We keep hearing from club players and families who want to train alone at home and have nobody to feed them balls. I'd like us to make a table tennis ball launcher that stands on the table, with a catch net behind it that gathers what the player hits back. Plan on 10,000 a year. It has to work on a regulation table, 2740 by 1525 mm, with 40 to 40.6 mm balls. It should hold 100 of them and serve anything from 35 to 90 a minute.

From a spot near the end of the table it must sweep by itself, in play, to both far corners. Height and type of spin can be set by hand between drills, but I want topspin, backspin, sidespin either way, the mixes between them, and a ball with no spin. A firm drive is about 12 m/s. The ball should leave at least 350 mm above the table, so that it looks like a real opponent's. People will grab the front of the launcher and turn it, so allow for 30 N there.

The launcher has to stay within 350 mm wide, 300 deep and 650 high in every position, and launcher and net together under 5 kg, because one person carries them in from a cupboard. The net should clamp to table tops from 15 to 40 mm thick without marking them, and gather returns from the full width of the table. Power comes from the 12 V, 36 W adapter with a 5.5 x 2.1 plug that we already buy. Control comes from our 2.4 GHz handset. Both go in the carton and aren't part of this job.

## Design

**Where the balls wait**

A hundred balls are light, 270 g, but bulky: at 60 per cent packing each takes about 56 ml, so 5.6 litres in all. The obvious layout is a hopper above the head, with gravity as the feeder. To keep the outlet at 350 mm when the head points 20° down, the tilt axis must lie at about 390. The head's corner rises some 127 above that axis at full upward tilt. A metering disc one ball thick and a sloped tray for 5.6 litres then bring the top to about 645. That uses up the 650 limit and puts an open tray of balls on top of a machine that people grab and turn.

So I put the balls in a low open box, 175 high, and lift them. A column stands in a bay in the box's rear wall. A four-pocket rotor at its foot pushes balls up a 44 mm bore, each one lifting those above it. Below the rim the box holds about 4.4 litres, near 80 balls. About a dozen more sit in rotor and tube, and the last few heap above the rim.

The box floor is a valley that falls to the rotor, with a 10° chute at the end. Two coil springs on the rotor's nose break up arches in the heap. They stand on a soft TPU fork, because a ball can get caught under them.

**Lifting a stack of balls**

I assume nine of ten pockets fill. Four pockets at 25 rpm then give 90 balls a minute, and at 9.7 rpm 35. A 90 rpm worm gearmotor through 18 and 54 teeth gives 30 rpm unloaded, a fifth over the need; how much of that is left under the stack's load has to be worked out. The worm also holds the stack when power is off, so there is no brake.

The stack's weight is nothing; friction in tube and elbow decides. I estimate 0.3 to 0.6 N m at a friction coefficient of 0.35, and up to 0.76 at 0.42. The drive gives 0.43 N m rated and 0.9 peak, so even clean balls can take it above its rating. Unless the motor is shown to stay cool enough in a long drill, a stronger one must go in before release. The controller limits the current and backs the rotor off a jam.

Rails peel each ball out of its pocket. A spring leaf above the rotor carries the stack while an empty pocket passes, so each ball passes the sensor only once. The tube's front half and the pickup cover are clear polycarbonate, so that a jam can be seen.

**Spin from two wheels**

One wheel against a plate always spins the ball, so it can't give a dead ball. Three wheels give every spin, but at 0.9 A each, with 0.3 A for the feed and 0.9 A for the 5 V supply, they draw 3.9 A, or 47 W. Two wheels draw 3.0 A, exactly 36 W. I take two and let the head roll ±90° about the bore in 45° steps. Unequal speeds make the spin, and the roll sets its direction.

The wheels are 50 mm across with a gap of 38, so a ball squeezes each tyre by 1 to 1.3 mm. The tyre is 10 mm of polyurethane sponge, which I expect to push back with about 10 N. The ball stays in contact over about 19 mm. With friction near 1 and two thirds of the peak force on average, two wheels do 2 × 6.7 × 0.019 = 0.25 J of work, which gives a 2.7 g ball nearly 14 m/s. The stock motors run the rims up to 40 m/s, but above about 14 m/s the tyres mostly slip on the ball. The top of the speed range is of little use.

Each wheel sits directly on its motor's 2 mm shaft. The squeeze of 10 N and a drive force as large at right angles to it make 14.1 N. At 11.2 mm from the bearing, over a section modulus of 0.785 mm³, that gives 202 MPa. The wheels have no bearings of their own, so the fatigue limit of the shaft's steel and the load rating of the motor's bearing must be had from its maker and checked before release. A brass insert in the nylon hub gives the set screw a metal thread.

**Aiming without stopping the balls**

I reckon with the launcher square on the table's middle, with the pan axis about 270 mm in from the end. The far corners then lie at atan(762/2470) = 17°, and I give the pan ±22°. Turning the whole column would swing the rotor about in the heap, so only the head turns. The pan axis crosses the bore just after the elbow, and a flared duct takes over from the fixed guide there.

Head and motors weigh about 0.36 kg, with an inertia near 0.004 kg m² about the pan axis. Reaching 160°/s in 0.1 s asks 0.11 N m. A standard servo through 20 and 40 teeth gives 0.5 rated and 1.6 peak. The bracket is glass-filled nylon, since it carries the head on a 5 mm lower pin and a flatted upper one.

A hand pushing 30 N at the nose, 154 mm out, makes 4.6 N m. That overpowers the servo, so two lugs under the deck stop the bracket at 23.5°. With the servo's stall added, a lug takes 6.2 N m at 29 mm, or 214 N, and about 13 MPa on its face.

Tilt runs from 20° down to 30° up. A 12 m/s ball needs about 6° down to land at the far end; slow balls need to go up. The head's weight asks 0.36 × 9.81 × 0.07 = 0.25 N m. A wing screw clamps the bracket's ear to an 18.8 mm trunnion, and I expect about 1 N m from it. Roll runs on two PTFE rings, with a spring plunger in notches and end stops that protect the leads.

**A net that folds out wider than it is**

Steel tube of 12 x 1 weighs 0.27 kg/m. Solid 12 mm rod would weigh 0.89, and with about 3 m of poles it would eat half the mass limit. The 9.5 mm top bar slips into the uprights, and the uprights plug into sockets on the two rear clamps. The back is about 1.06 m wide and 545 high.

Cloth wings 735 long run forward to two more clamps on the table's sides. With the net centred they meet the sides about 0.7 m in from the end. Balls drop into a trough behind the table, and the player scoops them back into the box.

**Making it**

At 10,000 a year steel moulds pay, so nearly all the launcher's housings are ABS mouldings with walls of about 2 mm, 2.8 in the box. Gears, rotor and bushes are moulded acetal and nylon. Feed plate, spring leaves and clamp brackets are stamped, the rotor shaft and hub inserts turned, the poles bent, and the cloth die-cut and sewn. Motors, servo, plunger, jack, switch and all screws but the clamps' eye screws are bought.

**Leads, assembly, service**

One lead for each wheel loops outside from head to column, with slack for pan, tilt and roll; its length is to be tested with all three at their ends. Supply, switch and feed motor each have a plug that fits no other socket.

The head is built first, on its barrel, then hung in the bracket. The feeder goes into the column, and the housing on top. The bracket's lower pin drops into its seat, and the deck closes over it with sector, servo and cap. A pin through deck and sector holds the pan at zero while the centred servo is meshed. The column then goes down into the box and is screwed to its wall. The rear cover splits above the box's rim, so the board can be reached without lifting the column out.

**Check against the brief**

- 100 balls: only with the last few heaped above the rim; to be tested for balls rolling off. If any do, the rim must be raised.
- 40 to 40.6 mm balls: met, the narrowest bore is the barrel's, 41.4 mm.
- 35 to 90 a minute: 35 is met by count, 90 isn't shown until the feed motor's speed under load is known; pocket filling to be tested.
- Far corners: met, 22° against 17°, if the launcher is set square on the table's middle.
- All spins and none: met by layout; amount of spin to be tested.
- Height by hand: met by layout, with the wing screw; its hold is to be tested.
- 12 m/s: nearly 14 by estimate; to be tested.
- Outlet height: met, 420 mm at full downward tilt.
- 30 N at the front: missed, because the launcher tips. The faces of the pan's stops take the force, at 13 MPa against about 40 for ABS. Pins, neck, tilt and roll stops and the servo's gears are to be tested. A launcher that nobody holds tips first, at about 2.4 × 9.81 × 0.15 / 0.45 = 8 N sideways. An arm clamped to the table's end must hold it, and stay with the net to keep the launcher's depth. With the nose tilted up to 0.52 m and the launcher's weight left out, that takes 30 × 0.52 = 16 N m from any side, and the clamp's grip is to be tested. The arm's section, its joint to the box and the width of its clamp have still to be worked out.
- Envelope: met, about 308 wide, 270 deep and 590 high with the head at its worst angles.
- Mass: 4 kg by estimate, without the changes asked for in this list. Poles for the wings take 0.3 of the 1 kg left, and arm and mesh must keep within the other 0.7; the whole is to be weighed.
- Table tops: met for thickness, 12 to 45 mm, with rubber on the upper jaw. Bare steel turning on wood marks it, so the screw's smooth tip turns in a pad of hard TPU, 16 mm across and 5 thick, which is pushed on once the screw is through its nut. The pad rubs on the table out to 8 mm from the axis and on the screw only out to 3, so the screw slips first and the pad stands still. Marking on the underside is to be tested. With bracket, rubber, nut and pad taken off, 64 − 8 − 1 − 4.3 − 5 = 45.7 mm is left for the table.
- Full table width: missed for high balls. The wings slope down almost to the table at their front ends, so only low balls are caught near the sides. The wings must be cut as high there as the back, and held up by poles on the wing clamps; the poles add 2 × 0.545 × 0.27 = 0.3 kg. How the poles stand on their clamps, and how the cloth is cut and kept taut between them and the back, has still to be worked out.
- Adapter and handset: a 5.5 x 2.1 jack in the rear cover takes the plug, and the board carries a 2.4 GHz radio; the link is to be tested.
- 36 W: missed just after a ball, and without margin at rated currents. Wheels that a ball has slowed may draw up to their limits: 2 × 1.6 + 0.3 + 0.9 = 4.4 A, or 53 W. The controller must hold each to 0.9 A in play, and whether they then recover before the next ball has to be worked out. A stiff feed at its 0.5 A limit would make 3.2 A in all while the servo moves, or 38 W. The controller then holds each wheel to 0.8 A, at some cost in ball speed: 2 × 0.8 + 0.5 + 0.9 = 3.0 A. That is to be tested. The wheels start one after the other, and the servo waits while a jam is cleared.

Two more weak spots: the sponge tyres at full speed need a burst test, and there is no stop button on the launcher, only the switch that cuts every drive. That switch is at the back, so the brief's author has still to say whether it and the handset's stop are enough, or a button must go on the front. The rims don't need 40 m/s. With one wheel standing, the ball rolls along it under the other's push and leaves at √(2.4 × 6.7 × 0.019 / 0.0027) = 10.6 m/s, so the fast tyre meets a surface that does 21 m/s at most. The controller caps the rims at 25 m/s, and lower if the spin tests allow.

The model that follows doesn't have the arm, the higher wings or their poles yet, and all of them hold up its release.

design.py (build123d, millimetres) builds the pieces and their assembly, and ends with product, the parts list, where each made piece names the folder of its shop programs. Its other words: bodies: what moves as one, the first standing still; joins: how the copies of a body hold; joints: a tree, each at 0 in the pose drawn; holds_by: the pair that keeps a setting, or hand, or load; stops: copies that meet at the end of a range; couples: gears, screws, belts and cables; followers: pushed along until they touch; cables: drawn only; order: each copy with the way it comes from, and how far; show: about six seconds of the product at work; stands: false if it is held, hung or bolted down; mounted: what a wall, door or bench holds; yearly: how many are made in a year; spec: the ratings, loads, sizes and flows of such a product; drives: what moves each axis; tools: tool points with their payload. Part 1 of 3:

FILE: design.py
"""Z3 table tennis robot: ball box, feeder column, swinging two-wheel head and catch net. Millimetres and degrees."""
import math
from functools import cache

from build123d import *


WALL, DRAFT, CORE_DRAFT = 2.2, 0.6, 0.55
PILOT, CLEAR, BOSS = 2.3, 3.2, 6  # for tapping screws of 2.9
SMALL_PILOT, SMALL_CLEAR = 1.7, 2.5  # for tapping screws of 2.2
BLEND, ROOT_BLEND = WALL / 2, 0.6  # the radii of inside corners: between walls, and at the roots of ribs, bosses and seats
SHUT_OFF = 4  # the lean of an edge along which the halves of a mould shut on each other
CUT, COMMON = Mode.SUBTRACT, Mode.INTERSECT
SIDES = (1, -1)


def sin(angle):
    return math.sin(math.radians(angle))


def cos(angle):
    return math.cos(math.radians(angle))


def tan(angle):
    return math.tan(math.radians(angle))


def both(points):
    """The points and their mirror images across the middle; given as one side of an outline, they close it."""
    return [*points, *((-p[0], *p[1:]) for p in reversed(points) if p[0])]


def rect(u0, u1, v0, v1, r=0):
    return [(u0, v0, r), (u1, v0, r), (u1, v1, r), (u0, v1, r)]


# ---------------------------------------------------------------- Sizes
# Box: a skirt and a tub joined at the rim, with a bay in the back wall for the column's foot
BOX_X, BOX_Y, BOX_H, BOX_WALL, PAD = 152, 115, 175, 2.8, 1
BAY_X, BAY_Y, BAY_RIM = 77, 128, 9
BAY_LIP = 15  # under this lip the bay has one wall, the well's
TUB_X, TUB_FRONT, TUB_BACK, TUB_DRAFT, WELL_DRAFT = 140, -103, 97, 4, 1
VALLEY_SIDE, VALLEY_FRONT, VALLEY_BACK = 22, 14.5, 7  # the floor's slopes; 100 balls fill the tube and heap the box
CHUTE, CHUTE_X, CHUTE_L = 10, 29, 31  # rolls the balls on into the rotor's pockets: slope, half width between the column's cheeks, length
ARCH_H, FRONT_ARCH, SIDE_ARCH = 16, 119, 101
HANG_X, HANG_Z = 82, 168
BOX_BLEND, GATE_POCKET = BOX_WALL / 2, 0.8  # the pocket in the well's floor takes the stub of the column's gate
BOX_RIM = both([(BOX_X, -BOX_Y, 5), (BOX_X, BOX_Y, 5), (BAY_X, BOX_Y, 3), (BAY_X, BAY_Y, 5)])

# Column, feeder and clear covers: the origin is on the feed axis, in the plane of the balls' centres
LIFT_Y, FEED_Z = 56, 90
COLUMN_X, FOOT_R, COLUMN_TOP = 36, 62.5, 312
FACE_Y, TRACK_Y, RIM_Y = 9, 22, 48
LIFT_R = 22  # for balls of 40 to 40.6 (ITTF 40+)
CHAMBER_R, ISLAND_R, EXIT = 55.5, 14.5, 35  # balls leave the rotor's circle at EXIT degrees
TROUGH_Y, TROUGH_TOP = -21, 2
THROAT_X, THROAT_Z = -21.4, 44  # the cover's left wall runs straight down to the rotor
CHECK_Z, CHECK_SET, CHECK_WINDOW = 55, 6, rect(-3.2, 3.2, 9, 39.5, 0.5)  # the check leaf carries the stack while a pocket is empty
CLEAR_WALL, TUBE_FOOT = 2, 82
BANDS, BAND_PITCH, BAND_FIRST, BAND_R = 6, 40, 88, 28
TAB_X, TUBE_TABS, COVER_TAB = 30.5, (107, 227), 74
BELL_TAB = (47, 39)
WING_X, WING_Y, WING_Z = 90, 28, (68, 90)
GROMMET_D, GROMMET_SPOT = 8, (RIM_Y - 4, 208)  # a JST PH plug passes a grommet's hole
BULGE_Y, JACK_SPOT, SWITCH_SPOT = 60.5, (-16, 123), (11, 123)
BACK_SPLIT, GEAR_SCREWS, BACK_SCREWS = 103, both([(46, -18)]), both([(16, 108), (16, 268)])  # the board's cover comes off above the box's rim
TONGUE_Y, TONGUE, TONGUE_L, TONGUE_SCREWS = 32, 3, 38, both([(19, 304), (19, 279)])
BOARD_Y, BOARD_Z, BOARD_W, BOARD_L, BOARD_T = 31, 198, 58, 118, 1.6
BOARD_HOLES = both([(20, -54), (20, 54)])
SENSOR_Z, SENSOR_EAR, SENSOR_SEAT = 283, -11, 6.5  # it looks between two balls when the stack rests on the check leaf
COLUMN_SIDE = both([(FOOT_R, -FOOT_R, 50), (FOOT_R, 22, 20), (COLUMN_X, 62, 12), (COLUMN_X, COLUMN_TOP + 6)])

# Feed drive
BACKLASH = 0.16
FEED_MODULE, FEED_TEETH, FEED_PINION_TEETH = 0.8, 54, 18
FEED_CENTRES = FEED_MODULE * (FEED_TEETH + FEED_PINION_TEETH) / 2
GEAR_Y, GEAR_W, PLATE_Y, PLATE_T = 25, 5, 33, 1.5
FEED_AT = 120  # the pinion stands beside the ball track, where the column is deep enough for the gearmotor's shaft
PINION_X, PINION_Z = FEED_CENTRES * cos(FEED_AT), FEED_CENTRES * sin(FEED_AT)
PLATE_SCREWS = [(30, -10), (26, 42), (-39, 30), (-30, -10)]
GEARMOTOR_HOLES, GEARMOTOR_REACH = both([(9, -9), (9, 24)]), 15  # JGY-370: M3 on 18 x 33, D shaft 6 x 15
SHAFT_D, SHAFT_FLAT, SHAFT_FRONT, SHAFT_END, FLAT_END, SHAFT_THREAD = 6, 5.4, -4.8, 43.5, 7.8, 8.5
CROSS_PIN_D, CROSS_PIN_L, CROSS_PIN_Y, CROSS_PIN_GRIP = 2.5, 12, 26.4, 0.02
CLIP_GROOVE, CLIP_T = 5, 0.7  # DIN 6799
BUSH_D, BUSH_L, BUSH_FLANGE = 9, 7.5, 1.2
CLIP_Y = PLATE_Y + BUSH_L + 0.1
POCKETS, ROTOR_R, ROTOR_Y, ARM, ARM_TURN, POCKET_R = 4, 47, (7, -4), 1.8, 70, 20.5
COVER_GATE = (CHAMBER_R + 2.8, TROUGH_TOP + 3)  # a pad for the mould's gate, at the pickup cover's widest place
GEAR_GATE = (0, 9)  # a pad for the mould's gate on the feed gear's web, outside the bush's flange
ROTOR_GATE = (10.5 * cos(ARM_TURN + 22.5), 10.5 * sin(ARM_TURN + 22.5))  # a pad for the mould's gate, between two cored pockets and outside the bush's flange
NOSE_D, NOSE_END, STEM, STEM_L = 11, -30, 6.8, 12
STIR_D, STIR_WIRE, STIR_L, STIR_GRIP, PEG_L = 7, 1.2, 45, 0.3, 8
STIR_ROOT, STIR_SPLAY = (-37, 4.6), 40  # the springs break the heap's arches; their fork is soft, and gives way to a ball that is caught under it

# Top housing, pan drive and cap: the origin is where the pan axis crosses the bore
PAN_Y, BORE_Z, PAN = 26, 461, 22
ELBOW_Y, GUIDE_BEND, GUIDE_R, GUIDE_END = LIFT_Y - PAN_Y, 33, 21.8, 5.5  # the guide runs on to the bracket's mouth
CROWN_Z, RISER = 21.5, (44.4, 43)  # the guide's crown lies below the duct's roof, and the bore under it narrows to less than the guide: a ball meets no edge
GUIDE_Z = CROWN_Z - GUIDE_R - GUIDE_BEND
FLOOR_Z = FEED_Z + COLUMN_TOP - BORE_Z
SHELF_Z, SEAT_Z, DECK_Z, CAP_TOP = -27, -25.4, 25, 79
DECK_TOP = DECK_Z + WALL
HOUSING = [(FLOOR_Z, [(36, 80.2), (36, 62), (36, 39), (27, 14), (12, 4)]), (-38, [(36.3, 80.5), (36.6, 62), (49.8, 32), (49.8, 0), (20, -10)]), (DECK_Z, [(37, 81.2), (37.4, 62), (51, 32), (51, -0.8), (20.3, -11.2)])]
CAP_SIDE = both([(0, -20, 20), (54, 0, 3), (54, 28, 15), (45, 56, 30), (20, 77, 25)])  # its prow is swept back to clear the head at every tilt, pan and roll
CAP_INSIDE = [(x, y, max(r, 4.5)) for x, y, r in CAP_SIDE]
JAMB_X, PIN_CORE_END = 47.8, -47  # half the mouth's width under the deck; where the pan seat's hole opens into a slot in the chin
SIDE_SCREWS, SIDE_X = [(7, 16), (27, 16)], 50.85
GUIDE_SCREWS, CAP_SCREWS, TOWER_TOP = both([(21, 55)]), both([(33, 5), (25, 58)]), 57
LEAD_WAY = rect(-7, 7, 66, 73.5, 2)
PAN_MODULE, PAN_TEETH, PAN_PINION_TEETH, SECTOR_TEETH = 1, 40, 20, 9
PAN_CENTRES = PAN_MODULE * (PAN_TEETH + PAN_PINION_TEETH) / 2
PAN_GEAR_Z, PAN_GEAR_W, PINION_SEAT, HUB_D, BLADE, PIN_D, PIN_L = 29, 8, 31, 17, (12, 4.4), 5, 15
RIG_D, RIG_SPOT = 2.5, (0, 13.5)  # a pin through deck and sector holds the pan at 0 while the centred servo is meshed
SERVO_Z, SERVO_EAR = 37.5, (8, 10.5)
SERVO_HOLES = [(x, y) for x in (-14, 34) for y in (-5, 5)]  # standard servo: 48 x 10, 25-tooth spline of 5.9
DUCT_CORNER, FRAME_X, FRAME_Z, EAR = 21, 33.6, 24.7, 2.8  # the duct is nearly round, so that a ball can't wedge in a corner
SIDE_POCKET = [(FRAME_X - EAR, 22, 1), (17.5, 22, 1), (26.6, 11, 12)]
MOUTH_Y, MOUTH = 4, [(4, 25, 23.4), (1.5, 24.6, 22.6), (-20, 23, 22.3)]  # the duct's flared mouth: y, half its width and height
PAN_STOP, PAN_LUG_W, PAN_LUG_L, PAN_LUG_H = 23.5, 9, 12, 2.7  # two lugs under the deck stop a head that is knocked or turned past its sweep, before the bracket meets the ball guide
TILT_ARM, TILT_UP, TILT_DOWN, TILT_SET = 34, 30, 20, 5  # the head is set TILT_SET degrees down
EAR_IN, EAR_OUT = 31, 33.4
SHOULDER_D, SHOULDER_L = 5.5, 2.5  # DIN 923 M4
WING_SCREW_L, WASHER_T, WAVE_T = 10, 0.8, 0.5  # DIN 316 M4, on a wave washer and a plain one
TRUNNION_D, NUT_WALLS = {1: 12.8, -1: 18.8}, {1: 2, -1: 2.6}  # the wing screw clamps the left ear to the larger one
NUT_FLATS, NUT_H = 7, 3.2  # ISO 4032 M4, in a slot behind each trunnion's face
EAR_HOLES = {1: SHOULDER_D + 0.2, -1: 4.2}  # for the pivot screw and the wing screw

# Neck and head: the origin is on the tilt axis, and the shot leaves toward -y
HEAD_X, HEAD_Z, HEAD_BACK, HEAD_FRONT, HEAD_WALL = 48, 80, -29, -97, 2
HEAD_CORNER, WAIST = [(39.4, HEAD_Z - 0.4), (HEAD_X, 70)], [(HEAD_X, 26), (31, 7)]
FACET_EDGE, FACET_PEAK, FACET_RISE = 5.5, (14, 25), 19
RING_R, OUTLET_R, NOSE_Y, SOCKET_Y = 30, 23.35, -120, -92
LENS, LAMP_Z = both([(11, 77.6, 0.6), (8, 72, 1)]), 75
SHELL_SCREWS, TOWER_Z = (-36, -85), 74
PEG_SPOT = (-92.5, 47)
VENT, VENT_SLOTS, VENT_SCREWS = rect(-90, -34, 29, 68, 2), (38, 48.5, 59), [(-38.5, 33), (-85.5, 33)]
CABLE_SPOT = (37, 34)
SPLITTER_SPOT, SPLITTER, SPLITTER_SCREW, SPLITTER_SOCKETS = (-48, 42), rect(-5.5, 5.5, -13, 13, 1), -9.8, {"lead": -4, "motor": 3, "lamp": 10}
NECK_R, COLLAR_R, FLANGE_R, FLANGE_Y, SPIGOT_R, SPIGOT_END = 23.8, 27.2, 26, (-31.5, -35.3), 23.5, -45.5
NECK_BORE = [(10, 24, 0.8), (0, 23.8, 0.8), (-8, 21.9, 0), (SPIGOT_END, 21.2, 0)]  # y, radius and rise: the mouth is flared most at its top, which dips into the duct at full tilt
ROLL, DETENT_STEP, STOP_R, STOP_HALF = 90, 45, 28.6, 6.7  # the walls of the detent's channel meet the ends of the flange's wider, lower part
ROLL_RING_IN, ROLL_RING_R, ROLL_RING_W = SPIGOT_R + 0.1, 25, 4.5  # two rings end clear of the rounded corners of their seats
BARREL_BACK, BARREL_SHOULDER, BARREL_END, BARREL_R, BARREL_PLATE = -35.5, -49.8, -96, 20.7, (28.6, 46)
PLUNGER_D, PLUNGER_L, PLUNGER_Z, DETENT_D, DETENT_Z = 4, 11, FLANGE_R + 0.15, 3, FLANGE_R + 0.8  # a smooth ball plunger; its ball lifts 0.7 out of a notch
DETENT_Y = BARREL_BACK + PLUNGER_D / 2
WHEEL_D, WHEEL_W, WHEEL_GAP, WHEEL_Y, RIM_R = 50, 10, 38, -69, 15  # 10 of sponge takes the ball's squeeze of 1 to 1.3 a side with about 10 N
WHEEL_Z = (WHEEL_D + WHEEL_GAP) / 2
MOTOR_X, MOTOR_WEB, MOTOR_D, MOTOR_L, MOTOR_HOLES = 13, 2.7, 24.4, 30.8, 8.5  # 370 motor: two M3, 17 apart
MOTOR_SHAFT, MOTOR_REACH = 2, 10.5  # its round shaft, from the mounting face
INSERT_D, KNURL_D, INSERT_Z, INSERT_BORE, INSERT_DRILL = 10, 7, (-3, 4.3, 9.3), 2.02, 1.8  # the hub's brass insert: its end, shoulder and face along the axle
SHAFT_STOP = MOTOR_X - MOTOR_REACH + 0.1  # the shaft's chamfer seats where the reamed bore ends
SET_SCREW_Z, SET_SCREW_L = 6.8, 4
LEAF_X, LEAF_Y, LEAF_T, LEAF_W, LEAF_SET = 26.2, -86, 0.3, 5, 4

NET_AT, NET_TURN = (-86, 291), 5
CLOTH, CORD = 0.5, 3.5
CLAMP_L, CLAMP_JAW, CLAMP_W, CLAMP_T, EYE_Z = 64, 30, 22, 4, 16
EYE_WIRE, EYE_R, EYE_SHANK, EYE_THREAD, EYE_OFFSET = 5.5, 9, 58, 52, 60
CLAMP_HOLE, POST_HOLE, NUT_COLLAR = 8, 7, 0.7  # DIN 929: the holes that centre the nuts by their collars
CLAMP_NUT, POST_NUT = (6, 11, 5, CLAMP_HOLE), (5, 10, 4, POST_HOLE)  # thread, flats, height and hole
TIP_D, TIP_L, SCREW_PAD_D, SCREW_PAD = 4.8, 3, 16, 2  # the screw's smooth tip passes the nut's thread and turns in a pad, which is SCREW_PAD thick over it
TABLE_LEAST, TABLE_MOST = 12, 45  # the table tops that the clamps take; at the most, the pad is 0.7 clear of the nut
TIP_X = CLAMP_L / 2 - CLAMP_T - PAD - TABLE_LEAST - SCREW_PAD
TABLE_Z = TABLE_LEAST + SCREW_PAD + EYE_SHANK + EYE_R * (1 + 2 * sin(EYE_OFFSET)) + EYE_WIRE / 2  # the table's top, over the eyes of the rear clamps
CLAMP_X, POST, POST_L, POST_WALL, POST_R = 471, 20, 60, 2, 2.5
POST_Y, LEG_Z = CLAMP_T + POST / 2, CLAMP_T + PAD - CLAMP_L / 2
POLE_D, POLE_WALL, POLE_BEND, SPLAY, RAKE, LEAN = 12, 1, 36, 9, 7, 42
LEG_START, LEG, KINK_Z, SLANT, SLANT_SHORT = -7.1, 366, 368, 238, 22  # a leg's end stops on the post's front wall
SOCKET_D, SOCKET_WALL, SOCKET_L, SOCKET_BORE = 16, 2, 25, 12.3  # the tube on each post that carries the leg
SOCKET_END = POST / 2 / cos(SPLAY) + SOCKET_L
BAR_D, BAR_WALL, BAR_BEND, BAR_LEG = 25.4 * 3 / 8, 0.8, 22, 70  # 3/8 inch tube, which slips into the uprights as far as its bends
ROD_D, ROD_L, ROD_Z = 5, 90, 11
SLEEVE_ARC, SLEEVE_PLAY = 315, 0.05  # the sleeves are sewn shut
TOP_SLEEVE, POLE_SLEEVE, SLANT_SLEEVE, ROD_SLEEVE = (950, 38), (300, 26), (180, 26), (66, 22)  # length and width of the flap
CURTAIN_X, CURTAIN_Z, MESH_FOOT, TROUGH_BACK, TROUGH_SIDE = 470, 145, 12, 0, 26
TROUGH_LIP, TIE_D, TIE_SPOT = -4, 4, (-4, 21)  # the front lip hangs on a taut cord, which is knotted inside both posts
LOOP_W, LOOP_FLAP, LOOPS = 25, 15, (SOCKET_END + 20, LEG - 70)  # straps over the legs carry the trough
WING_CLAMPS = {-1: ((-396, -512), 186), 1: ((226, -430), -2)}  # where they lie on the table: root of the rod, and its heading
WING_FOLD = -45  # along the leg, where a wing leaves the plane of its upright
SAG_START, WING_SAG = 36, [(56, -92), (345, -92), (362, -30)]  # the lower edge where it hangs beside the trough: along the leg, and height
WING_TURN, WING_L = 8.3, 735
WING_EDGE = [(420, 0), (222, 330), (119, 500), (42, 630), (6, WING_L)]  # the top edge is cut hollow: height, and distance from the fold
HEM_START = 60
WING_HEM = [(WING_L - HEM_START, 68), (150, 104), (28, 62)]  # the slack that lies on the table

# ---------------------------------------------------------------- Features
def across(axis, at):
    """The sketch plane across an axis. Its coordinates are (y, z) across x, (x, z) across y and (x, y) across z."""
    return {"x": Plane.YZ.offset(at), "y": Plane.XZ.offset(-at), "z": Plane.XY.offset(at)}[axis]


def flipped(corners, su=1, sv=1):
    return [(su * c[0], sv * c[1], *c[2:]) for c in corners]


def outline(corners, grow=0.0):
    """A sketch through corners (u, v) or (u, v, radius), grown all round."""
    points = [Vector(c[0], c[1]) for c in corners]
    hand = math.copysign(1, sum(a.cross(b).Z for a, b in zip(points, points[1:] + points[:1])))
    bends, edges = [], []
    for k, corner in enumerate(corners):
        into, out = (points[k] - points[k - 1]).normalized(), (points[(k + 1) % len(points)] - points[k]).normalized()
        tip = points[k] + Vector(into.Y + out.Y, -into.X - out.X) * (hand * grow / (1 + into.dot(out)))
        if len(corner) > 2 and corner[2]:
            r = max(corner[2] + grow * math.copysign(1, into.cross(out).Z * hand), 0.3)
            half = math.acos(into.dot(out)) / 2
            bends.append((tip - into * r * math.tan(half), tip + (out - into).normalized() * r * (1 / math.cos(half) - 1), tip + out * r * math.tan(half)))
        else:
            bends.append((tip,))
    for bend, following in zip(bends, bends[1:] + bends[:1]):
        if len(bend) == 3:
            edges.append(Edge.make_three_point_arc(*bend))
        if (following[0] - bend[-1]).length > 1e-5:
            edges.append(Edge.make_line(bend[-1], following[0]))
    return Face(Wire(edges))


def prism(axis, corners, start, end, grow=0.0, mode=Mode.ADD):
    """Extrudes an outline along an axis from start to end."""
    way = across(axis, end).origin - across(axis, start).origin
    extrude(across(axis, start) * outline(corners, grow), way.length, dir=way.normalized(), mode=mode)


def drafted(axis, corners, start, end, grow=0.0, draft=DRAFT, mode=Mode.ADD):
    """The same with draft: the outline has its size at start and narrows toward end."""
    loft([across(axis, start) * outline(corners, grow), across(axis, end) * outline(corners, grow - abs(end - start) * tan(draft))], ruled=True, mode=mode)


def edges_at(part, axis, at):
    """The edges that lie in the plane across an axis."""
    return part.edges().filter_by(lambda e: all(abs(getattr(e @ share, axis.upper()) - at) < 1e-3 for share in (0, 0.3, 1)))


def blend(part, r, edges):
    """Rounds those of the edges that are sharp inside corners."""
    normals = {edge: [] for edge in edges}
    for face in part.faces():
        for edge in face.edges().filter_by(lambda e: e in normals):
            normals[edge].append(face.normal_at(edge @ 0.5))
    fillet([e for e, n in normals.items() if n[0].get_angle(n[-1]) > 40 and part.part.is_inside(e @ 0.5 + (n[0] - n[-1]) * 0.05)], r)


def dished(axis, corners, start, end, r, grow=0.0, draft=DRAFT, mode=Mode.ADD):
    """A drafted body or pocket whose edges at end are rounded."""
    with BuildPart() as body:
        drafted(axis, corners, start, end, grow, draft)
        fillet(edges_at(body, axis, end), r)
    add(body.part, mode=mode)


def pins(axis, spots, d, start, end, draft=0.0, mode=Mode.ADD):
    """Round bosses or pins of diameter d at start; a positive draft narrows them toward end."""
    way = across(axis, end).origin - across(axis, start).origin
    seats = [Plane(across(axis, start).from_local_coords(spot), z_dir=way) for spot in spots]
    tip = d / 2 - way.length * tan(draft)
    add([Solid.make_cone(d / 2, tip, way.length, seat) if draft else Solid.make_cylinder(d / 2, way.length, seat) for seat in seats], mode=mode)


def holes(axis, spots, d, start, end, draft=0.0):
    pins(axis, spots, d, start, end, draft, CUT)


def screw_bosses(axis, spots, top, root, floor):
    """Bosses for tapping screws of 2.9, cored down to floor, with a lead-in."""
    pins(axis, spots, BOSS, top, root, -DRAFT)
    holes(axis, spots, PILOT, top, floor, CORE_DRAFT)
    holes(axis, spots, PILOT + 0.8, top, top + math.copysign(0.6, floor - top), 45)


def turned(profile, axis="z", mode=Mode.ADD, arc=360):
    """Revolves a profile of (radius, place along the axis) about y or z."""
    revolve((Plane.XZ if axis == "z" else Plane.XY) * outline(profile), Axis.Z if axis == "z" else Axis.Y, arc, mode=mode)


def polar(r, angle):
    return (r * cos(angle), r * sin(angle))


def flatted(d, flat):
    """The section of a D shaft: flat is measured across it."""
    x = flat - d / 2
    y = math.sqrt(d * d / 4 - x * x)
    return Face(Wire([Edge.make_three_point_arc((x, y), (-d / 2, 0), (x, -y)), Edge.make_line((x, -y), (x, y))]))


def gear_sketch(module, teeth, phase=0.0, only=None, hub=0):
    """Involute teeth of 20 degrees, one of them at phase. With only, a sector of so many teeth about phase, on a hub of that radius."""
    pitch = module * teeth / 2
    base, root, tip = pitch * cos(20), pitch - 1.25 * module, pitch + module
    unrolled = lambda r: math.degrees(math.tan(a := math.acos(min(base / r, 1))) - a)
    half = lambda r: 90 / teeth - math.degrees(BACKLASH / 4 / pitch) + unrolled(pitch) - unrolled(r)
    foot, count = max(base, root), only or teeth
    first, edges, last = phase - (count - 1) * 180 / teeth * bool(only), [], None
    for k in range(count):
        middle = first + k * 360 / teeth
        rise, fall = ([polar(r, middle + side * half(r)) for r in (root, foot, pitch, tip)] for side in (-1, 1))
        edges += [Edge.make_line(last, rise[0])] if last else []
        start = rise[0] if last is None else start
        flanks = [Edge.make_three_point_arc(*rise[1:]), Edge.make_line(rise[3], fall[3]), Edge.make_three_point_arc(*fall[:0:-1])]
        edges += [Edge.make_line(*rise[:2]), *flanks, Edge.make_line(fall[1], fall[0])] if foot > root else flanks
        last = fall[0]
    if only:
        back = [polar(hub, phase + angle) for angle in (100, 180, 260)]
        return Face(Wire([*edges, Edge.make_line(last, back[0]), Edge.make_three_point_arc(*back), Edge.make_line(back[2], start)]))
    return Face(Wire([*edges, Edge.make_line(last, start)]))


def panels(thickness, base, *flanges):
    """Sheet or cloth: a base panel, counterclockwise, and flanges (parent panel, its edge, angle, inside radius, corners).
    A flange's own u runs back along its edge and v away from it; its corners follow (0, 0) and (length of the edge, 0). A number in their place is the depth of a plain one.
    Gives each panel's plane and corners, and the section, axis and angle of the bend before it."""
    found = [(Plane.XY, base, None)]
    for parent, edge, angle, radius, corners in flanges:
        plane, points, _ = found[parent]
        a, b = (plane.from_local_coords(points[k % len(points)][:2]) for k in (edge + 1, edge))
        along, length, up = (b - a).normalized(), (b - a).length, plane.z_dir
        hinge = Axis(a + up * (thickness + radius if angle > 0 else -radius), along if angle > 0 else -along)
        swung = lambda v: v.rotate(Axis((0, 0, 0), along), angle)
        points = [(0, 0), (length, 0), *(corners if isinstance(corners, list) else [(length, corners), (0, corners)])]
        found.append((Plane(hinge.position + swung(a - hinge.position), along, swung(up)), points, (Face(Wire.make_polygon([a, b, b + up * thickness, a + up * thickness])), hinge, abs(angle))))
    return found


def folded(thickness, *sheet):
    with BuildPart() as part:
        for plane, corners, bend in panels(thickness, *sheet):
            if bend:
                revolve(*bend)
            extrude(plane * outline(corners), thickness, dir=plane.z_dir)
    return part.part


# ---------------------------------------------------------------- Box
def tub(grow=0.0):
    """The room for the balls: a valley that leads to the rotor, a chute into it, and the well for the column's foot."""
    low, half, mouth = FEED_Z + CHUTE_L * tan(CHUTE), TUB_X + 20, LIFT_Y + TROUGH_Y - 0.5
    apex = low - CHAMBER_R / cos(VALLEY_SIDE)
    section = across("y", LIFT_Y - CHUTE_L) * outline(both([(0, apex, CHAMBER_R), (half, apex + half * tan(VALLEY_SIDE)), (half, 2 * BOX_H)]), grow)
    with BuildPart() as part:
        drafted("z", rect(-TUB_X, TUB_X, TUB_FRONT, TUB_BACK, 4), BOX_H, 20, grow, TUB_DRAFT)
        for slope in (-VALLEY_FRONT, VALLEY_BACK):
            extrude(section, 2 * BOX_Y, dir=(0, cos(slope), sin(slope)), both=True, mode=COMMON)
        walls, floor = ([e for f in part.faces() if low < -f.normal_at().Z < high for e in f.edges()] for low, high in ((0, 0.2), (0.2, 1)))
        fillet([e for e in walls if e in floor], BOX_BLEND + grow / 2)
        with BuildSketch(across("y", LIFT_Y + 2)):
            with Locations((0, FEED_Z - 2 * tan(CHUTE))):
                Circle(CHAMBER_R - 0.2 + grow)
        extrude(amount=(CHUTE_L + 2) / cos(CHUTE), dir=(0, -cos(CHUTE), sin(CHUTE)))
        well = both([(CHUTE_X, LIFT_Y - 0.3), (CHUTE_X, mouth, 2), (BAY_X - BAY_RIM - 2.6, mouth, 2), (BAY_X - BAY_RIM - 2.6, BAY_Y - BAY_RIM - 2.6, 2)])
        drafted("z", well, FEED_Z - FOOT_R - grow, BOX_H, grow, -WELL_DRAFT)
        fillet(edges_at(part, "z", FEED_Z - FOOT_R - grow), BOX_BLEND + grow / 2)
        if grow:
            blend(part, BOX_BLEND, part.edges())
    return part.part


def arches(mode=CUT):
    """The gaps between the four feet."""
    for axis, half in (("y", FRONT_ARCH), ("x", SIDE_ARCH)):
        prism(axis, both([(half + 2.5, -5), (half - 8, ARCH_H, 14)]), -250, 250, mode=mode)


def bay_opening(mode=Mode.ADD):
    """The skirt is open behind the well"""
    prism("y", both([(BAY_X + 10, -5), (BAY_X + 4, BOX_H - BAY_LIP, 4)]), BOX_Y - 6, 250, mode=mode)


def make_box():
    with BuildPart() as gap:
        drafted("z", BOX_RIM, BOX_H - BOX_WALL, 0, -BOX_WALL, -DRAFT)
        bay_opening()
        add(tub(BOX_WALL), mode=CUT)
        fillet(edges_at(gap, "z", BOX_H - BOX_WALL), BOX_BLEND)
        for side in SIDES:
            prism("y", flipped([(HANG_X - 3.8, HANG_Z - 4, 3.5), (HANG_X + 3.8, HANG_Z - 4, 3.5), (HANG_X + 4, BOX_H), (HANG_X - 4, BOX_H)], side), TUB_BACK, BOX_Y, mode=CUT)
    with BuildPart() as part:
        drafted("z", BOX_RIM, BOX_H, PAD, draft=-DRAFT)
        fillet(part.faces().sort_by(Axis.Z)[-1].edges(), 2)
        add(tub(), mode=CUT)
        add(gap.part, mode=CUT)
        arches()
        floor, rim = FEED_Z - FOOT_R, LIFT_Y + RIM_Y
        drafted("z", rect(-35, 35, rim + WALL + 0.2, rim + WALL + 2.6), floor, floor + 8, draft=3)  # holds the column's foot
        blend(part, ROOT_BLEND, edges_at(part, "z", floor))
        dished("z", rect(-9, 9, rim - 4, rim + 1.4, 1.5), floor, floor - GATE_POCKET, ROOT_BLEND, draft=3, mode=CUT)
        holes("y", both([(HANG_X, HANG_Z)]), 3.4, TUB_BACK - 1, BOX_Y + 2)
    return part.part


FOOT_PAD = [(0, 0, 6.8), (30, 0), (30, 3), (3, 3, 3.8), (3, 14), (0, 14)]


def make_foot_pad():
    with BuildPart() as part:
        prism("z", FOOT_PAD, -PAD / 2, PAD / 2)
    return part.part


# ---------------------------------------------------------------- Column
def exit_line(offset, x):
    """The point at x on the line that leaves the circle of that radius at EXIT degrees."""
    return (x, (offset - x * cos(EXIT)) / sin(EXIT))


def ball_track():
    """The way of the balls: round the rotor's hub, off the circle and up the column."""
    return [(-LIFT_R, COLUMN_TOP + 30), (*exit_line(ISLAND_R, -LIFT_R), 60), (*exit_line(ISLAND_R, ISLAND_R), ISLAND_R), (ISLAND_R, -ISLAND_R, ISLAND_R), (-ISLAND_R, -ISLAND_R, ISLAND_R),
            (-ISLAND_R, 8, 4), (-CHAMBER_R, 8, 4), (-CHAMBER_R, -CHAMBER_R, CHAMBER_R), (CHAMBER_R, -CHAMBER_R, CHAMBER_R), (*exit_line(CHAMBER_R, CHAMBER_R), CHAMBER_R),
            (*exit_line(CHAMBER_R, LIFT_R), 25), (LIFT_R, COLUMN_TOP + 30)]


def tube_section(r):
    return both([(r + 0.2, FACE_Y), (r - 0.1, -r, r - 0.15)])


def make_lift_tube():
    with BuildPart() as part:
        prism("z", tube_section(LIFT_R + CLEAR_WALL), TUBE_FOOT, COLUMN_TOP)
        for k in range(BANDS):
            with BuildPart() as band:
                prism("z", tube_section(BAND_R), TUBE_FOOT, COLUMN_TOP)
                drafted("y", rect(-40, 40, BAND_FIRST + k * BAND_PITCH - 1.2, BAND_FIRST + k * BAND_PITCH + 1.2), FACE_Y, -BAND_R - 1, mode=COMMON)
        for z in TUBE_TABS:
            prism("y", rect(1 - COLUMN_X, COLUMN_X - 1, z - 7, z + 7, 2), FACE_Y, FACE_Y - CLEAR_WALL)
        prism("z", tube_section(LIFT_R), TUBE_FOOT, COLUMN_TOP, mode=CUT)
        loft([across("z", TUBE_FOOT + rise) * outline(tube_section(r)) for rise, r in ((0, LIFT_R + 1.1), (4.5, LIFT_R - 0.1))], ruled=True, mode=CUT)  # lead-in for the balls
        holes("y", both([(TAB_X, z) for z in TUBE_TABS]), CLEAR, FACE_Y, FACE_Y - CLEAR_WALL)
    return part.part


def pickup_body(grow, lean=DRAFT):
    """The bell over the rotor, solid; grow 0 gives its inside."""
    with BuildPart() as part:
        bell = both([(CHAMBER_R, -30), (*exit_line(CHAMBER_R, CHAMBER_R), CHAMBER_R), (*exit_line(CHAMBER_R, LIFT_R), 25), (LIFT_R, TUBE_FOOT + 30)])
        drafted("y", bell, FACE_Y, -LIFT_R - grow, grow + 0.3, lean)
        fillet([e for e in part.faces().sort_by(Axis.Y)[0].edges() if -25 < e.center().Z < TUBE_FOOT + 25], 18 + grow)
    return part.part


def pickup_mouth(mode=CUT):
    """The opening below, whose edge leans for the mould."""
    drafted("y", both([(70, -40), (70, TROUGH_TOP + 0.3), (53, TROUGH_TOP + 0.3, 6), (0, 29, 30)]), FACE_Y, -30, draft=-SHUT_OFF, mode=mode)


def make_pickup_cover():
    with BuildPart() as room:
        add(pickup_body(0))
        drafted("y", [exit_line(ISLAND_R, 10), exit_line(ISLAND_R, -35), exit_line(ISLAND_R - 1.4, -35), exit_line(ISLAND_R - 1.4, 10)], -FACE_Y, -30, draft=-DRAFT, mode=CUT)  # front rail
        drafted("y", rect(THROAT_X - 1.5, THROAT_X, THROAT_Z, TUBE_FOOT + 30), FACE_Y, -30, draft=-CORE_DRAFT, mode=CUT)  # left wall of the throat
    with BuildPart() as rebate:  # in the end that meets the lift tube; the mould parts along its leaning side
        add(pickup_body(CLEAR_WALL / 2, SHUT_OFF))
        drafted("y", rect(-40, 40, TUBE_FOOT - 1.2, TUBE_FOOT + 40), FACE_Y, -30, mode=COMMON)
    with BuildPart() as part:
        add(pickup_body(CLEAR_WALL))
        prism("y", rect(1 - COLUMN_X, COLUMN_X - 1, COVER_TAB - 6, COVER_TAB + 6, 2), FACE_Y, FACE_Y - CLEAR_WALL)
        x, z = BELL_TAB
        prism("y", both([(x + 5, z - 6, 2), (x + 1.5, z + 5, 3)]), FACE_Y, FACE_Y - CLEAR_WALL)
        add(room.part, mode=CUT)
        pickup_mouth()
        drafted("y", rect(-40, 40, TUBE_FOOT - 0.05, TUBE_FOOT + 40), FACE_Y, -30, draft=-DRAFT, mode=CUT)
        blend(part, ROOT_BLEND, part.edges().filter_by(lambda e: abs(e.center().X) < 26 and 30 < e.center().Z < COVER_TAB - 5 and e.center().Y < FACE_Y - 3))
        blend(part, ROOT_BLEND, edges_at(part, "y", FACE_Y - CLEAR_WALL).filter_by(lambda e: e.center().Z > COVER_TAB - 7))
        add(rebate.part, mode=CUT)
        x, z = COVER_GATE
        prism("y", rect(x - 1.8, x, z - 1.6, z + 1.6), FACE_Y, FACE_Y - CLEAR_WALL)
        holes("y", both([BELL_TAB, (TAB_X, COVER_TAB)]), CLEAR, FACE_Y, FACE_Y - CLEAR_WALL)
    return part.part


def wing_notch(side, mode=CUT):
    """Where a wing lies against the box's back wall."""
    lean = lambda z: (TUB_BACK - LIFT_Y - (BOX_H - FEED_Z - z) * tan(TUB_DRAFT), z)
    with BuildPart() as notch:
        prism("x", [lean(WING_Z[0] - 2), lean(WING_Z[1] + 2), (RIM_Y + 1, WING_Z[1] + 2), (RIM_Y + 1, WING_Z[0] - 2)], 0, side * (WING_X + 2))
        drafted("y", flipped(rect(BAY_X - BAY_RIM - 1.6, WING_X + 5, WING_Z[0] - 5, WING_Z[1] + 5), side), RIM_Y + 1, WING_Y, draft=SHUT_OFF, mode=COMMON)
    add(notch.part, mode=mode)


def grommet_notch(mode=CUT):
    y, z, r = *GROMMET_SPOT, GROMMET_D / 2
    prism("x", [(RIM_Y + 1, z - r), (RIM_Y + 1, z + r), (y - r, z + r, r), (y - r, z - r, r)], -COLUMN_X - 2, COLUMN_X + 2, mode=mode)


def tongue_taper(z):
    """What the draft takes off each face of the housing's tongues at the screw at that height."""
    return (COLUMN_TOP - z - BOSS / 2) * tan(CORE_DRAFT)


def check_sheet():
    """Its crest stands 8 into the track, and each ball lifts it in passing. It is bent CHECK_SET degrees further than it sits, so that its foot presses on the track's back."""
    return LEAF_T, rect(-3.6, 5, -LEAF_W / 2, LEAF_W / 2), (0, 1, -25, 1.2, 31), (1, 2, 95, 1.2, 9), (2, 2, -70, 1.2, 3)


CHECK_Y = TRACK_Y + WALL - panels(*check_sheet())[-1][0].origin.Z


def make_check_leaf():
    with BuildPart() as part:
        add(folded(*check_sheet()))
        holes("z", [(0, 0)], SMALL_CLEAR, 0, LEAF_T)
    return part.part


def make_column():
    back, tabs, hangers = TRACK_Y + WALL, both([BELL_TAB, *((TAB_X, z) for z in (COVER_TAB, *TUBE_TABS))]), both([(HANG_X, HANG_Z - FEED_Z)])
    with BuildPart() as room:
        drafted("y", COLUMN_SIDE, RIM_Y, FACE_Y + WALL, -WALL)
        dished("y", ball_track(), FACE_Y + 1, back, 2 * BLEND, WALL, 1, CUT)
        fillet(edges_at(room, "y", FACE_Y + WALL).filter_by(lambda e: e.center().Z < COLUMN_TOP), BLEND - 0.1)
    with BuildPart() as part:
        drafted("y", COLUMN_SIDE, RIM_Y, FACE_Y)
        drafted("y", rect(-WING_X, WING_X, *WING_Z, 2.5), RIM_Y, WING_Y)
        blend(part, BLEND, part.edges())
        add(room.part, mode=CUT)
        for side in SIDES:
            dished("y", flipped(rect(COLUMN_X + 0.3, WING_X - WALL, WING_Z[0] + WALL, WING_Z[1] - WALL, 1.5), side), RIM_Y, WING_Y + WALL, BLEND, mode=CUT)
            for z in (COVER_TAB, *TUBE_TABS):
                drafted("y", flipped([(TAB_X - 3.1, z - 3.1, 3), (COLUMN_X - 1.5, z - 3.1), (COLUMN_X - 1.5, z + 3.1), (TAB_X - 3.1, z + 3.1, 3)], side), FACE_Y + 1, FACE_Y + 10.2)
        pins("y", flipped([BELL_TAB], -1), BOSS + 0.4, FACE_Y + 10.2, FACE_Y + 1, -DRAFT)
        drafted("y", [tuple(Vector(BELL_TAB) + Vector(u, v).rotate(Axis.Z, EXIT))[:2] for u, v, _ in rect(-4.2, 2, -3.2, 3.2)], FACE_Y + 1, FACE_Y + 10.2)  # the right one bridges track and side
        pins("y", hangers, 8.2, RIM_Y - 4, WING_Y + 1, -DRAFT)
        for side in SIDES:
            wing_notch(side)
        holes("y", hangers, 4.5, WING_Y, RIM_Y, -DRAFT)
        # The ball track, and the trough under the rotor
        dished("y", ball_track(), FACE_Y, TRACK_Y, BLEND, draft=1, mode=CUT)
        inside, outside = CHAMBER_R + 0.2, CHAMBER_R + 2.8
        drafted("y", both([(outside, -outside, outside), (outside, TROUGH_TOP), (inside, TROUGH_TOP), (inside, -inside, inside)]), FACE_Y, TROUGH_Y)
        blend(part, BLEND, edges_at(part, "y", FACE_Y).filter_by(lambda e: abs(math.hypot(e.center().X, e.center().Z) - outside) < 0.05))
        drafted("y", rect(-CHUTE_X - 0.8, CHUTE_X + 0.8, -FOOT_R, -30), TROUGH_Y, 0, 0.3, mode=CUT)  # the box's chute comes in here
        split(bisect_by=across("z", COLUMN_TOP), keep=Keep.BOTTOM)
        holes("y", tabs, PILOT, FACE_Y, FACE_Y + 8.6, CORE_DRAFT)
        # Seats for the drive, the board, the sensor, the housing and the back cover
        pins("y", [(0, 0)], BUSH_D + 4, FACE_Y + BUSH_L, FACE_Y + 1, -DRAFT)
        holes("y", [(0, 0)], BUSH_D, FACE_Y, FACE_Y + BUSH_L, CORE_DRAFT)
        pins("y", [(PINION_X, PINION_Z)], 10.4, back, FACE_Y + 1, -DRAFT)  # a collar round the gearmotor's shaft keeps the pinion on
        holes("y", [(PINION_X, PINION_Z)], 7.2, back, FACE_Y + WALL, DRAFT)
        pins("y", [(0, CHECK_Z)], BOSS, CHECK_Y, back - 1, -DRAFT)
        holes("y", [(0, CHECK_Z)], SMALL_PILOT, CHECK_Y, TRACK_Y)
        prism("y", [(x, CHECK_Z + z, r) for x, z, r in CHECK_WINDOW], TRACK_Y, back, mode=CUT)
        screw_bosses("y", PLATE_SCREWS[:2] + PLATE_SCREWS[3:], PLATE_Y, back - 1, back - 0.5)
        screw_bosses("y", PLATE_SCREWS[2:3], PLATE_Y, FACE_Y + 1, FACE_Y + WALL)
        screw_bosses("y", [(x, BOARD_Z + z) for x, z in BOARD_HOLES], BOARD_Y, back - 1, back - 0.5)
        screw_bosses("y", [(0, SENSOR_Z + SENSOR_EAR)], back + SENSOR_SEAT, back - 1, back - 0.6)
        for x, z in TONGUE_SCREWS:
            screw_bosses("y", [(x, z)], TONGUE_Y + tongue_taper(z), back - 1, back - 0.5)
        screw_bosses("y", GEAR_SCREWS + BACK_SCREWS, RIM_Y, back - 1, back)
        holes("y", [(0, SENSOR_Z)], 6.2, TRACK_Y, back)
        grommet_notch()
    return part.part


def bulge(grow, mode=Mode.ADD):
    """Room in the gear cover for the gearmotor."""
    dished("y", rect(PINION_X - 20.5, PINION_X + 20.5, PINION_Z - 20.5, PINION_Z + 71, 5), RIM_Y, BULGE_Y + grow, BLEND + WALL + grow, grow, 2, mode)


def make_gear_cover():
    with BuildPart() as part:
        prism("y", COLUMN_SIDE, RIM_Y, RIM_Y + WALL, -0.2)
        split(bisect_by=across("z", BACK_SPLIT - 0.2), keep=Keep.BOTTOM)
        bulge(0)
        blend(part, BLEND, edges_at(part, "y", RIM_Y + WALL))
        bulge(-WALL, CUT)
        for side in SIDES:  # lips that lie under the back cover
            drafted("y", flipped(rect(23, COLUMN_X - WALL - 0.2, BACK_SPLIT - 6, BACK_SPLIT + 6, 1), side), RIM_Y, RIM_Y - 1.8, draft=2)
        prism("y", rect(-6, 6, BACK_SPLIT - 0.2 - GATE_POCKET, BACK_SPLIT + 2, ROOT_BLEND), RIM_Y, RIM_Y + WALL, mode=CUT)  # takes the stub of the back cover's gate
        holes("y", GEAR_SCREWS, CLEAR, RIM_Y, RIM_Y + WALL)
    return part.part


def make_back_cover():
    with BuildPart() as part:
        prism("y", rect(0.2 - COLUMN_X, COLUMN_X - 0.2, BACK_SPLIT, COLUMN_TOP - 0.2), RIM_Y, RIM_Y + WALL)
        for side in SIDES:
            for low, high in ((140, 190), (225, 270)):  # locating ribs
                drafted("y", flipped(rect(COLUMN_X - WALL - 1.5, COLUMN_X - WALL - 0.2, low, high), side), RIM_Y, RIM_Y - 2.5, draft=2)
        for k in range(6):  # cooling slots
            prism("y", rect(-15, 15, 160 + 7 * k, 162.4 + 7 * k, 1.2), RIM_Y, RIM_Y + WALL, mode=CUT)
        prism("y", rect(SWITCH_SPOT[0] - 9.5, SWITCH_SPOT[0] + 9.5, SWITCH_SPOT[1] - 6.35, SWITCH_SPOT[1] + 6.35), RIM_Y, RIM_Y + WALL, -0.02, CUT)  # KCD1 rocker: 19 x 12.7
        holes("y", [JACK_SPOT], 8.2, RIM_Y, RIM_Y + WALL)
        holes("y", BACK_SCREWS, CLEAR, RIM_Y, RIM_Y + WALL)
    return part.part


def make_board():
    with BuildPart() as part:
        prism("z", rect(-BOARD_W / 2, BOARD_W / 2, -BOARD_L / 2, BOARD_L / 2), 0, BOARD_T)
        holes("z", BOARD_HOLES, CLEAR, 0, BOARD_T)
    return part.part


# ---------------------------------------------------------------- Feed drive
def rotor_arms():
    return [(*tuple(Vector(u, v).rotate(Axis.Z, ARM_TURN + k * 360 / POCKETS))[:2], r) for k in range(POCKETS) for u, v, r in ((ROTOR_R, -ARM, ARM), (ROTOR_R, ARM, ARM), (ARM, ARM, POCKET_R))]


def prong(side):
    """The shoulder that a stirring spring sits on; z runs along the spring."""
    return Plane((0, STIR_ROOT[0], side * STIR_ROOT[1]), (1, 0, 0), (0, -cos(STIR_SPLAY), side * sin(STIR_SPLAY)))


def stem(grow, mode=Mode.ADD):
    """The fork's square stem, or its socket in the rotor's nose."""
    drafted("y", [(*polar(STEM / math.sqrt(2), 90 * k), 2) for k in range(4)], NOSE_END, NOSE_END + STEM_L - 4 * grow, grow, mode=mode)


def rotor_cores(mode=CUT):
    """Pockets that core out the hub."""
    for turn, r, d in ((0, 8, 4.6), (0, 13.2, 3.2), (45, 7.3, 3.4)):
        pins("y", [polar(r, ARM_TURN + turn + k * 360 / POCKETS) for k in range(POCKETS)], d, ROTOR_Y[0], ROTOR_Y[1] + 2.6, 1, mode)


def make_rotor():
    back, front = ROTOR_Y
    with BuildPart() as part:
        drafted("y", rotor_arms(), back, front)
        rotor_cores()
        pins("y", [(0, 0)], 10, FLAT_END - 0.2, back)
        pins("y", [ROTOR_GATE], 2.6, FLAT_END - 0.2, back, -10)
        pins("y", [(0, 0)], NOSE_D, front, NOSE_END, DRAFT)
        holes("y", [(0, 0)], 6, SHAFT_FRONT - WALL, NOSE_END, -CORE_DRAFT)  # the way of its screw
        stem(0, CUT)
        loft([across("y", y) * flatted(SHAFT_D + play, SHAFT_FLAT + play) for y, play in ((SHAFT_FRONT, 0.04), (FLAT_END, 0.28))], ruled=True, mode=CUT)
        holes("y", [(0, 0)], CLEAR, SHAFT_FRONT - WALL, SHAFT_FRONT)
    return part.part


def make_stirring_fork():
    r, arm = (STIR_D - 2 * STIR_WIRE + STIR_GRIP) / 2, STIR_ROOT[1] / sin(STIR_SPLAY)
    with BuildPart() as peg:
        turned([(0, -arm), (r, -arm), (3.2, 0), (r, 0), (r, PEG_L - 1.5), (r - 0.7, PEG_L), (0, PEG_L)])
    with BuildPart() as part:
        stem(STIR_GRIP / 2)
        turned([(0, NOSE_END), (4.8, NOSE_END), (4.7, NOSE_END - 1.5), (2, NOSE_END - 5), (0, NOSE_END - 5)], "y")
        add([prong(side) * peg.part for side in SIDES])
    return part.part


def make_coil(outer, wire, length):
    with BuildPart() as part:
        Cylinder(outer / 2, length, align=(Align.CENTER, Align.CENTER, Align.MIN))
        Cylinder(outer / 2 - wire, length, align=(Align.CENTER, Align.CENTER, Align.MIN), mode=CUT)
    return part.part


def make_stirring_spring():
    return make_coil(STIR_D, STIR_WIRE, STIR_L)


def make_rotor_shaft():
    r, groove = SHAFT_D / 2, (CLIP_Y, CLIP_Y + CLIP_T + 0.1)
    with BuildPart() as part:
        turned([(0, SHAFT_FRONT), (r - 0.4, SHAFT_FRONT), (r, SHAFT_FRONT + 0.4), (r, groove[0]), (CLIP_GROOVE / 2, groove[0]), (CLIP_GROOVE / 2, groove[1]), (r, groove[1]), (r, SHAFT_END - 0.4), (r - 0.4, SHAFT_END), (0, SHAFT_END)], "y")
        prism("z", rect(SHAFT_FLAT - r, r + 1, SHAFT_FRONT - 1, FLAT_END), -r, r, mode=CUT)
        holes("y", [(0, 0)], 3, SHAFT_FRONT, SHAFT_FRONT + SHAFT_THREAD)
        holes("y", [(0, 0)], 2.5, SHAFT_FRONT, SHAFT_FRONT + SHAFT_THREAD + 2)
        holes("x", [(CROSS_PIN_Y, 0)], CROSS_PIN_D - CROSS_PIN_GRIP, -r, r)
    return part.part


def make_bush():
    r, bore = BUSH_D / 2 + 0.04, SHAFT_D / 2 + 0.08
    with BuildPart() as part:
        turned([(bore + 0.3, BUSH_FLANGE), (6, BUSH_FLANGE), (6, 0), (r, 0), (r - (BUSH_L - 0.5) * tan(CORE_DRAFT), 0.5 - BUSH_L), (r - 0.35, -BUSH_L), (bore + 0.3, -BUSH_L), (bore, 0.3 - BUSH_L), (bore, BUSH_FLANGE - 0.3)])
    return part.part


def make_feed_gear():
    with BuildPart() as part:
        extrude(across("y", GEAR_Y) * gear_sketch(FEED_MODULE, FEED_TEETH, FEED_AT), GEAR_W, dir=(0, 1, 0))
        holes("y", [(0, 0)], FEED_MODULE * FEED_TEETH - 7, GEAR_Y, GEAR_Y + GEAR_W - WALL, 2)
        pins("y", [(0, 0)], 13, GEAR_Y + GEAR_W, GEAR_Y - 0.4, 1)
        pins("y", [(0, 0)], 11, GEAR_Y + GEAR_W, PLATE_Y - BUSH_FLANGE - 0.2)
        pins("y", [GEAR_GATE], 2.6, PLATE_Y - BUSH_FLANGE - 0.2, GEAR_Y + GEAR_W, -10)
        holes("y", [(0, 0)], SHAFT_D + 0.12, GEAR_Y - 1, PLATE_Y)
        prism("y", rect(-8, 8, -CROSS_PIN_D / 2, CROSS_PIN_D / 2), GEAR_Y - 1, CROSS_PIN_Y + CROSS_PIN_D / 2, 0.05, CUT)
    return part.part

def make_feed_pinion():
    with BuildPart() as part:
        extrude(across("y", GEAR_Y - 0.4) * gear_sketch(FEED_MODULE, FEED_PINION_TEETH, FEED_AT + 180 + 180 / FEED_PINION_TEETH), GEAR_W + 1.4, dir=(0, 1, 0))
        extrude(across("y", GEAR_Y - 1) * flatted(5.94, 5.44), GEAR_W + 3, dir=(0, 1, 0), mode=CUT)
        holes("y", [(0, 0)], 6.6, GEAR_Y + GEAR_W + 1, GEAR_Y + GEAR_W + 0.6, 45)
    return part.part


FEED_PLATE = [(35, -16, 3), (35, 30, 5), (30.5, 48, 5), (4, 54.5, 5), (-29, 54.5, 5), (-46, 32, 5), (-35, -16, 3)]
FEED_PLATE_HOLES = [(BUSH_D, [(0, 0)]), (10, [(PINION_X, PINION_Z)]), (CLEAR, PLATE_SCREWS + [(PINION_X + x, PINION_Z + z) for x, z in GEARMOTOR_HOLES])]


def make_feed_plate():
    with BuildPart() as part:
        prism("z", FEED_PLATE, 0, PLATE_T)
        for d, spots in FEED_PLATE_HOLES:
            holes("z", spots, d, 0, PLATE_T)
    return part.part


# ---------------------------------------------------------------- Top housing and pan drive
def housing_body(grow, r=0):
    """The housing's outer body, or with a negative grow the room in it; r rounds its back and front corners."""
    radii = (r - grow, 0, 0, r - grow, 0) if r else (0,) * 5
    with BuildPart() as part:
        loft([across("z", z) * outline(both([(*corner, radius) for corner, radius in zip(side, radii)]), grow) for z, side in HOUSING], ruled=True)
        if grow:
            split(bisect_by=across("z", FLOOR_Z - grow), keep=Keep.TOP)
    return part.part


def housing_mouth(mode=CUT):
    drafted("z", rect(-JAMB_X, JAMB_X, -20, 10), DECK_Z, SHELF_Z, draft=SHUT_OFF, mode=mode)


def chin_slot(mode=CUT):
    """The hole of the pan's seat leaves the sloping chin through this slot, with square edges."""
    r = PIN_D / 2 + 0.4
    drafted("z", [(-r, -8), (r, -8), (r, r, r), (-r, r, r)], FLOOR_Z, PIN_CORE_END, mode=mode)


def riser(mode=CUT):
    """The bore from the lift tube to the elbow."""
    with Locations((0, ELBOW_Y, FLOOR_Z)):
        Cone(RISER[0] / 2, RISER[1] / 2, GUIDE_Z - FLOOR_Z, align=(Align.CENTER, Align.CENTER, Align.MIN), mode=mode)


def riser_wall():
    """The tube round that bore, solid, with a rounded root."""
    r, floor = GUIDE_R + 2.1, FLOOR_Z + WALL
    root = r + (GUIDE_Z - floor) * tan(DRAFT)
    with BuildPart() as part:
        turned([(0, GUIDE_Z), (r, GUIDE_Z), (root, floor, BLEND), (root + 2, floor), (root + 2, FLOOR_Z), (0, FLOOR_Z)])
    return Pos(0, ELBOW_Y) * part.part


def make_housing():
    tongue = TONGUE_Y + ELBOW_Y
    with BuildPart() as room:
        add(housing_body(-WALL, 1.5))
        fillet(edges_at(room, "z", FLOOR_Z + WALL), BLEND)
        add(riser_wall(), mode=CUT)
        pins("z", [(0, 0)], 10, SEAT_Z, FLOOR_Z, -DRAFT, CUT)
        drafted("z", rect(-2.5, 2.5, 3, 7.5), GUIDE_Z, FLOOR_Z, draft=-DRAFT, mode=CUT)  # a web ties the pan's seat to the bore
    with BuildPart() as part:
        add(housing_body(0))
        add(room.part, mode=CUT)
        housing_mouth()
        pins("z", [(0, 0)], 10, SEAT_Z, SHELF_Z, -DRAFT)
        riser()
        holes("z", [(0, 0)], PIN_D + 0.3, SEAT_Z, PIN_CORE_END, CORE_DRAFT)
        chin_slot()
        holes("z", [(0, 0)], PIN_D + 1.1, SEAT_Z, SEAT_Z - 0.5, 45)
        screw_bosses("z", GUIDE_SCREWS, GUIDE_Z, FLOOR_Z + 1, GUIDE_Z - 12)
        holes("z", GUIDE_SCREWS, 3.4, FLOOR_Z, GUIDE_Z - 13.5, 1)
        prism("z", LEAD_WAY, FLOOR_Z, FLOOR_Z + WALL, mode=CUT)
        # Two tongues of T section, which go down into the column and are screwed to it
        cheek, front, back = COLUMN_X - WALL - 0.5, ELBOW_Y + FACE_Y + 5, ELBOW_Y + RIM_Y - 1
        tee = [(13, tongue), (cheek - TONGUE, tongue, TONGUE / 2), (cheek - TONGUE, front), (cheek, front), (cheek, back), (cheek - TONGUE, back), (cheek - TONGUE, tongue + TONGUE, TONGUE / 2), (13, tongue + TONGUE)]
        for side in SIDES:
            drafted("z", flipped(tee, side), FLOOR_Z, FLOOR_Z - TONGUE_L, draft=CORE_DRAFT)
        blend(part, BLEND, edges_at(part, "z", FLOOR_Z).filter_by(lambda e: 13.5 < abs(e.center().X) < cheek - TONGUE + 0.1))
        holes("y", [(x, z + FEED_Z - BORE_Z) for x, z in TONGUE_SCREWS], CLEAR, tongue - 1, tongue + 4)
        holes("x", SIDE_SCREWS, SMALL_CLEAR, -60, 60)
    return part.part


def guide_bend(inner, outer, mode=Mode.ADD):
    """The outer half of the elbow, between two radii of its bore."""
    with BuildSketch(across("z", GUIDE_Z)) as section:
        with Locations((0, ELBOW_Y)):
            Circle(outer)
            if inner:
                Circle(inner, mode=CUT)
            Rectangle(60, 60, align=(Align.CENTER, Align.MAX), mode=CUT)
    revolve(section.sketch, Axis((0, ELBOW_Y - GUIDE_BEND, GUIDE_Z), (1, 0, 0)), 90, mode=mode)


def make_ball_guide():
    with BuildPart() as part:
        prism("z", both([(26, ELBOW_Y + 4, 1), (26, 60, 5)]), GUIDE_Z, GUIDE_Z + 2)
        guide_bend(0, GUIDE_R + 2)
        guide_bend(0, GUIDE_R, CUT)
        drafted("z", both([(40, -10), (40, GUIDE_END + 40 * tan(PAN)), (0, GUIDE_END)]), DECK_Z, GUIDE_Z - 1, mode=CUT)  # room for the bracket's mouth, which swings in front of it
        holes("z", GUIDE_SCREWS, CLEAR, GUIDE_Z, GUIDE_Z + 2)
    return part.part


def pan_lug():
    """The right end stop of the pan: the rear edge of the bracket's upper plate meets it squarely."""
    return [(*tuple(Vector(u, v).rotate(Axis.Z, PAN_STOP))[:2], r) for u, v, r in rect(FRAME_X - PAN_LUG_W, FRAME_X, MOUTH_Y, MOUTH_Y + PAN_LUG_L, 1)]
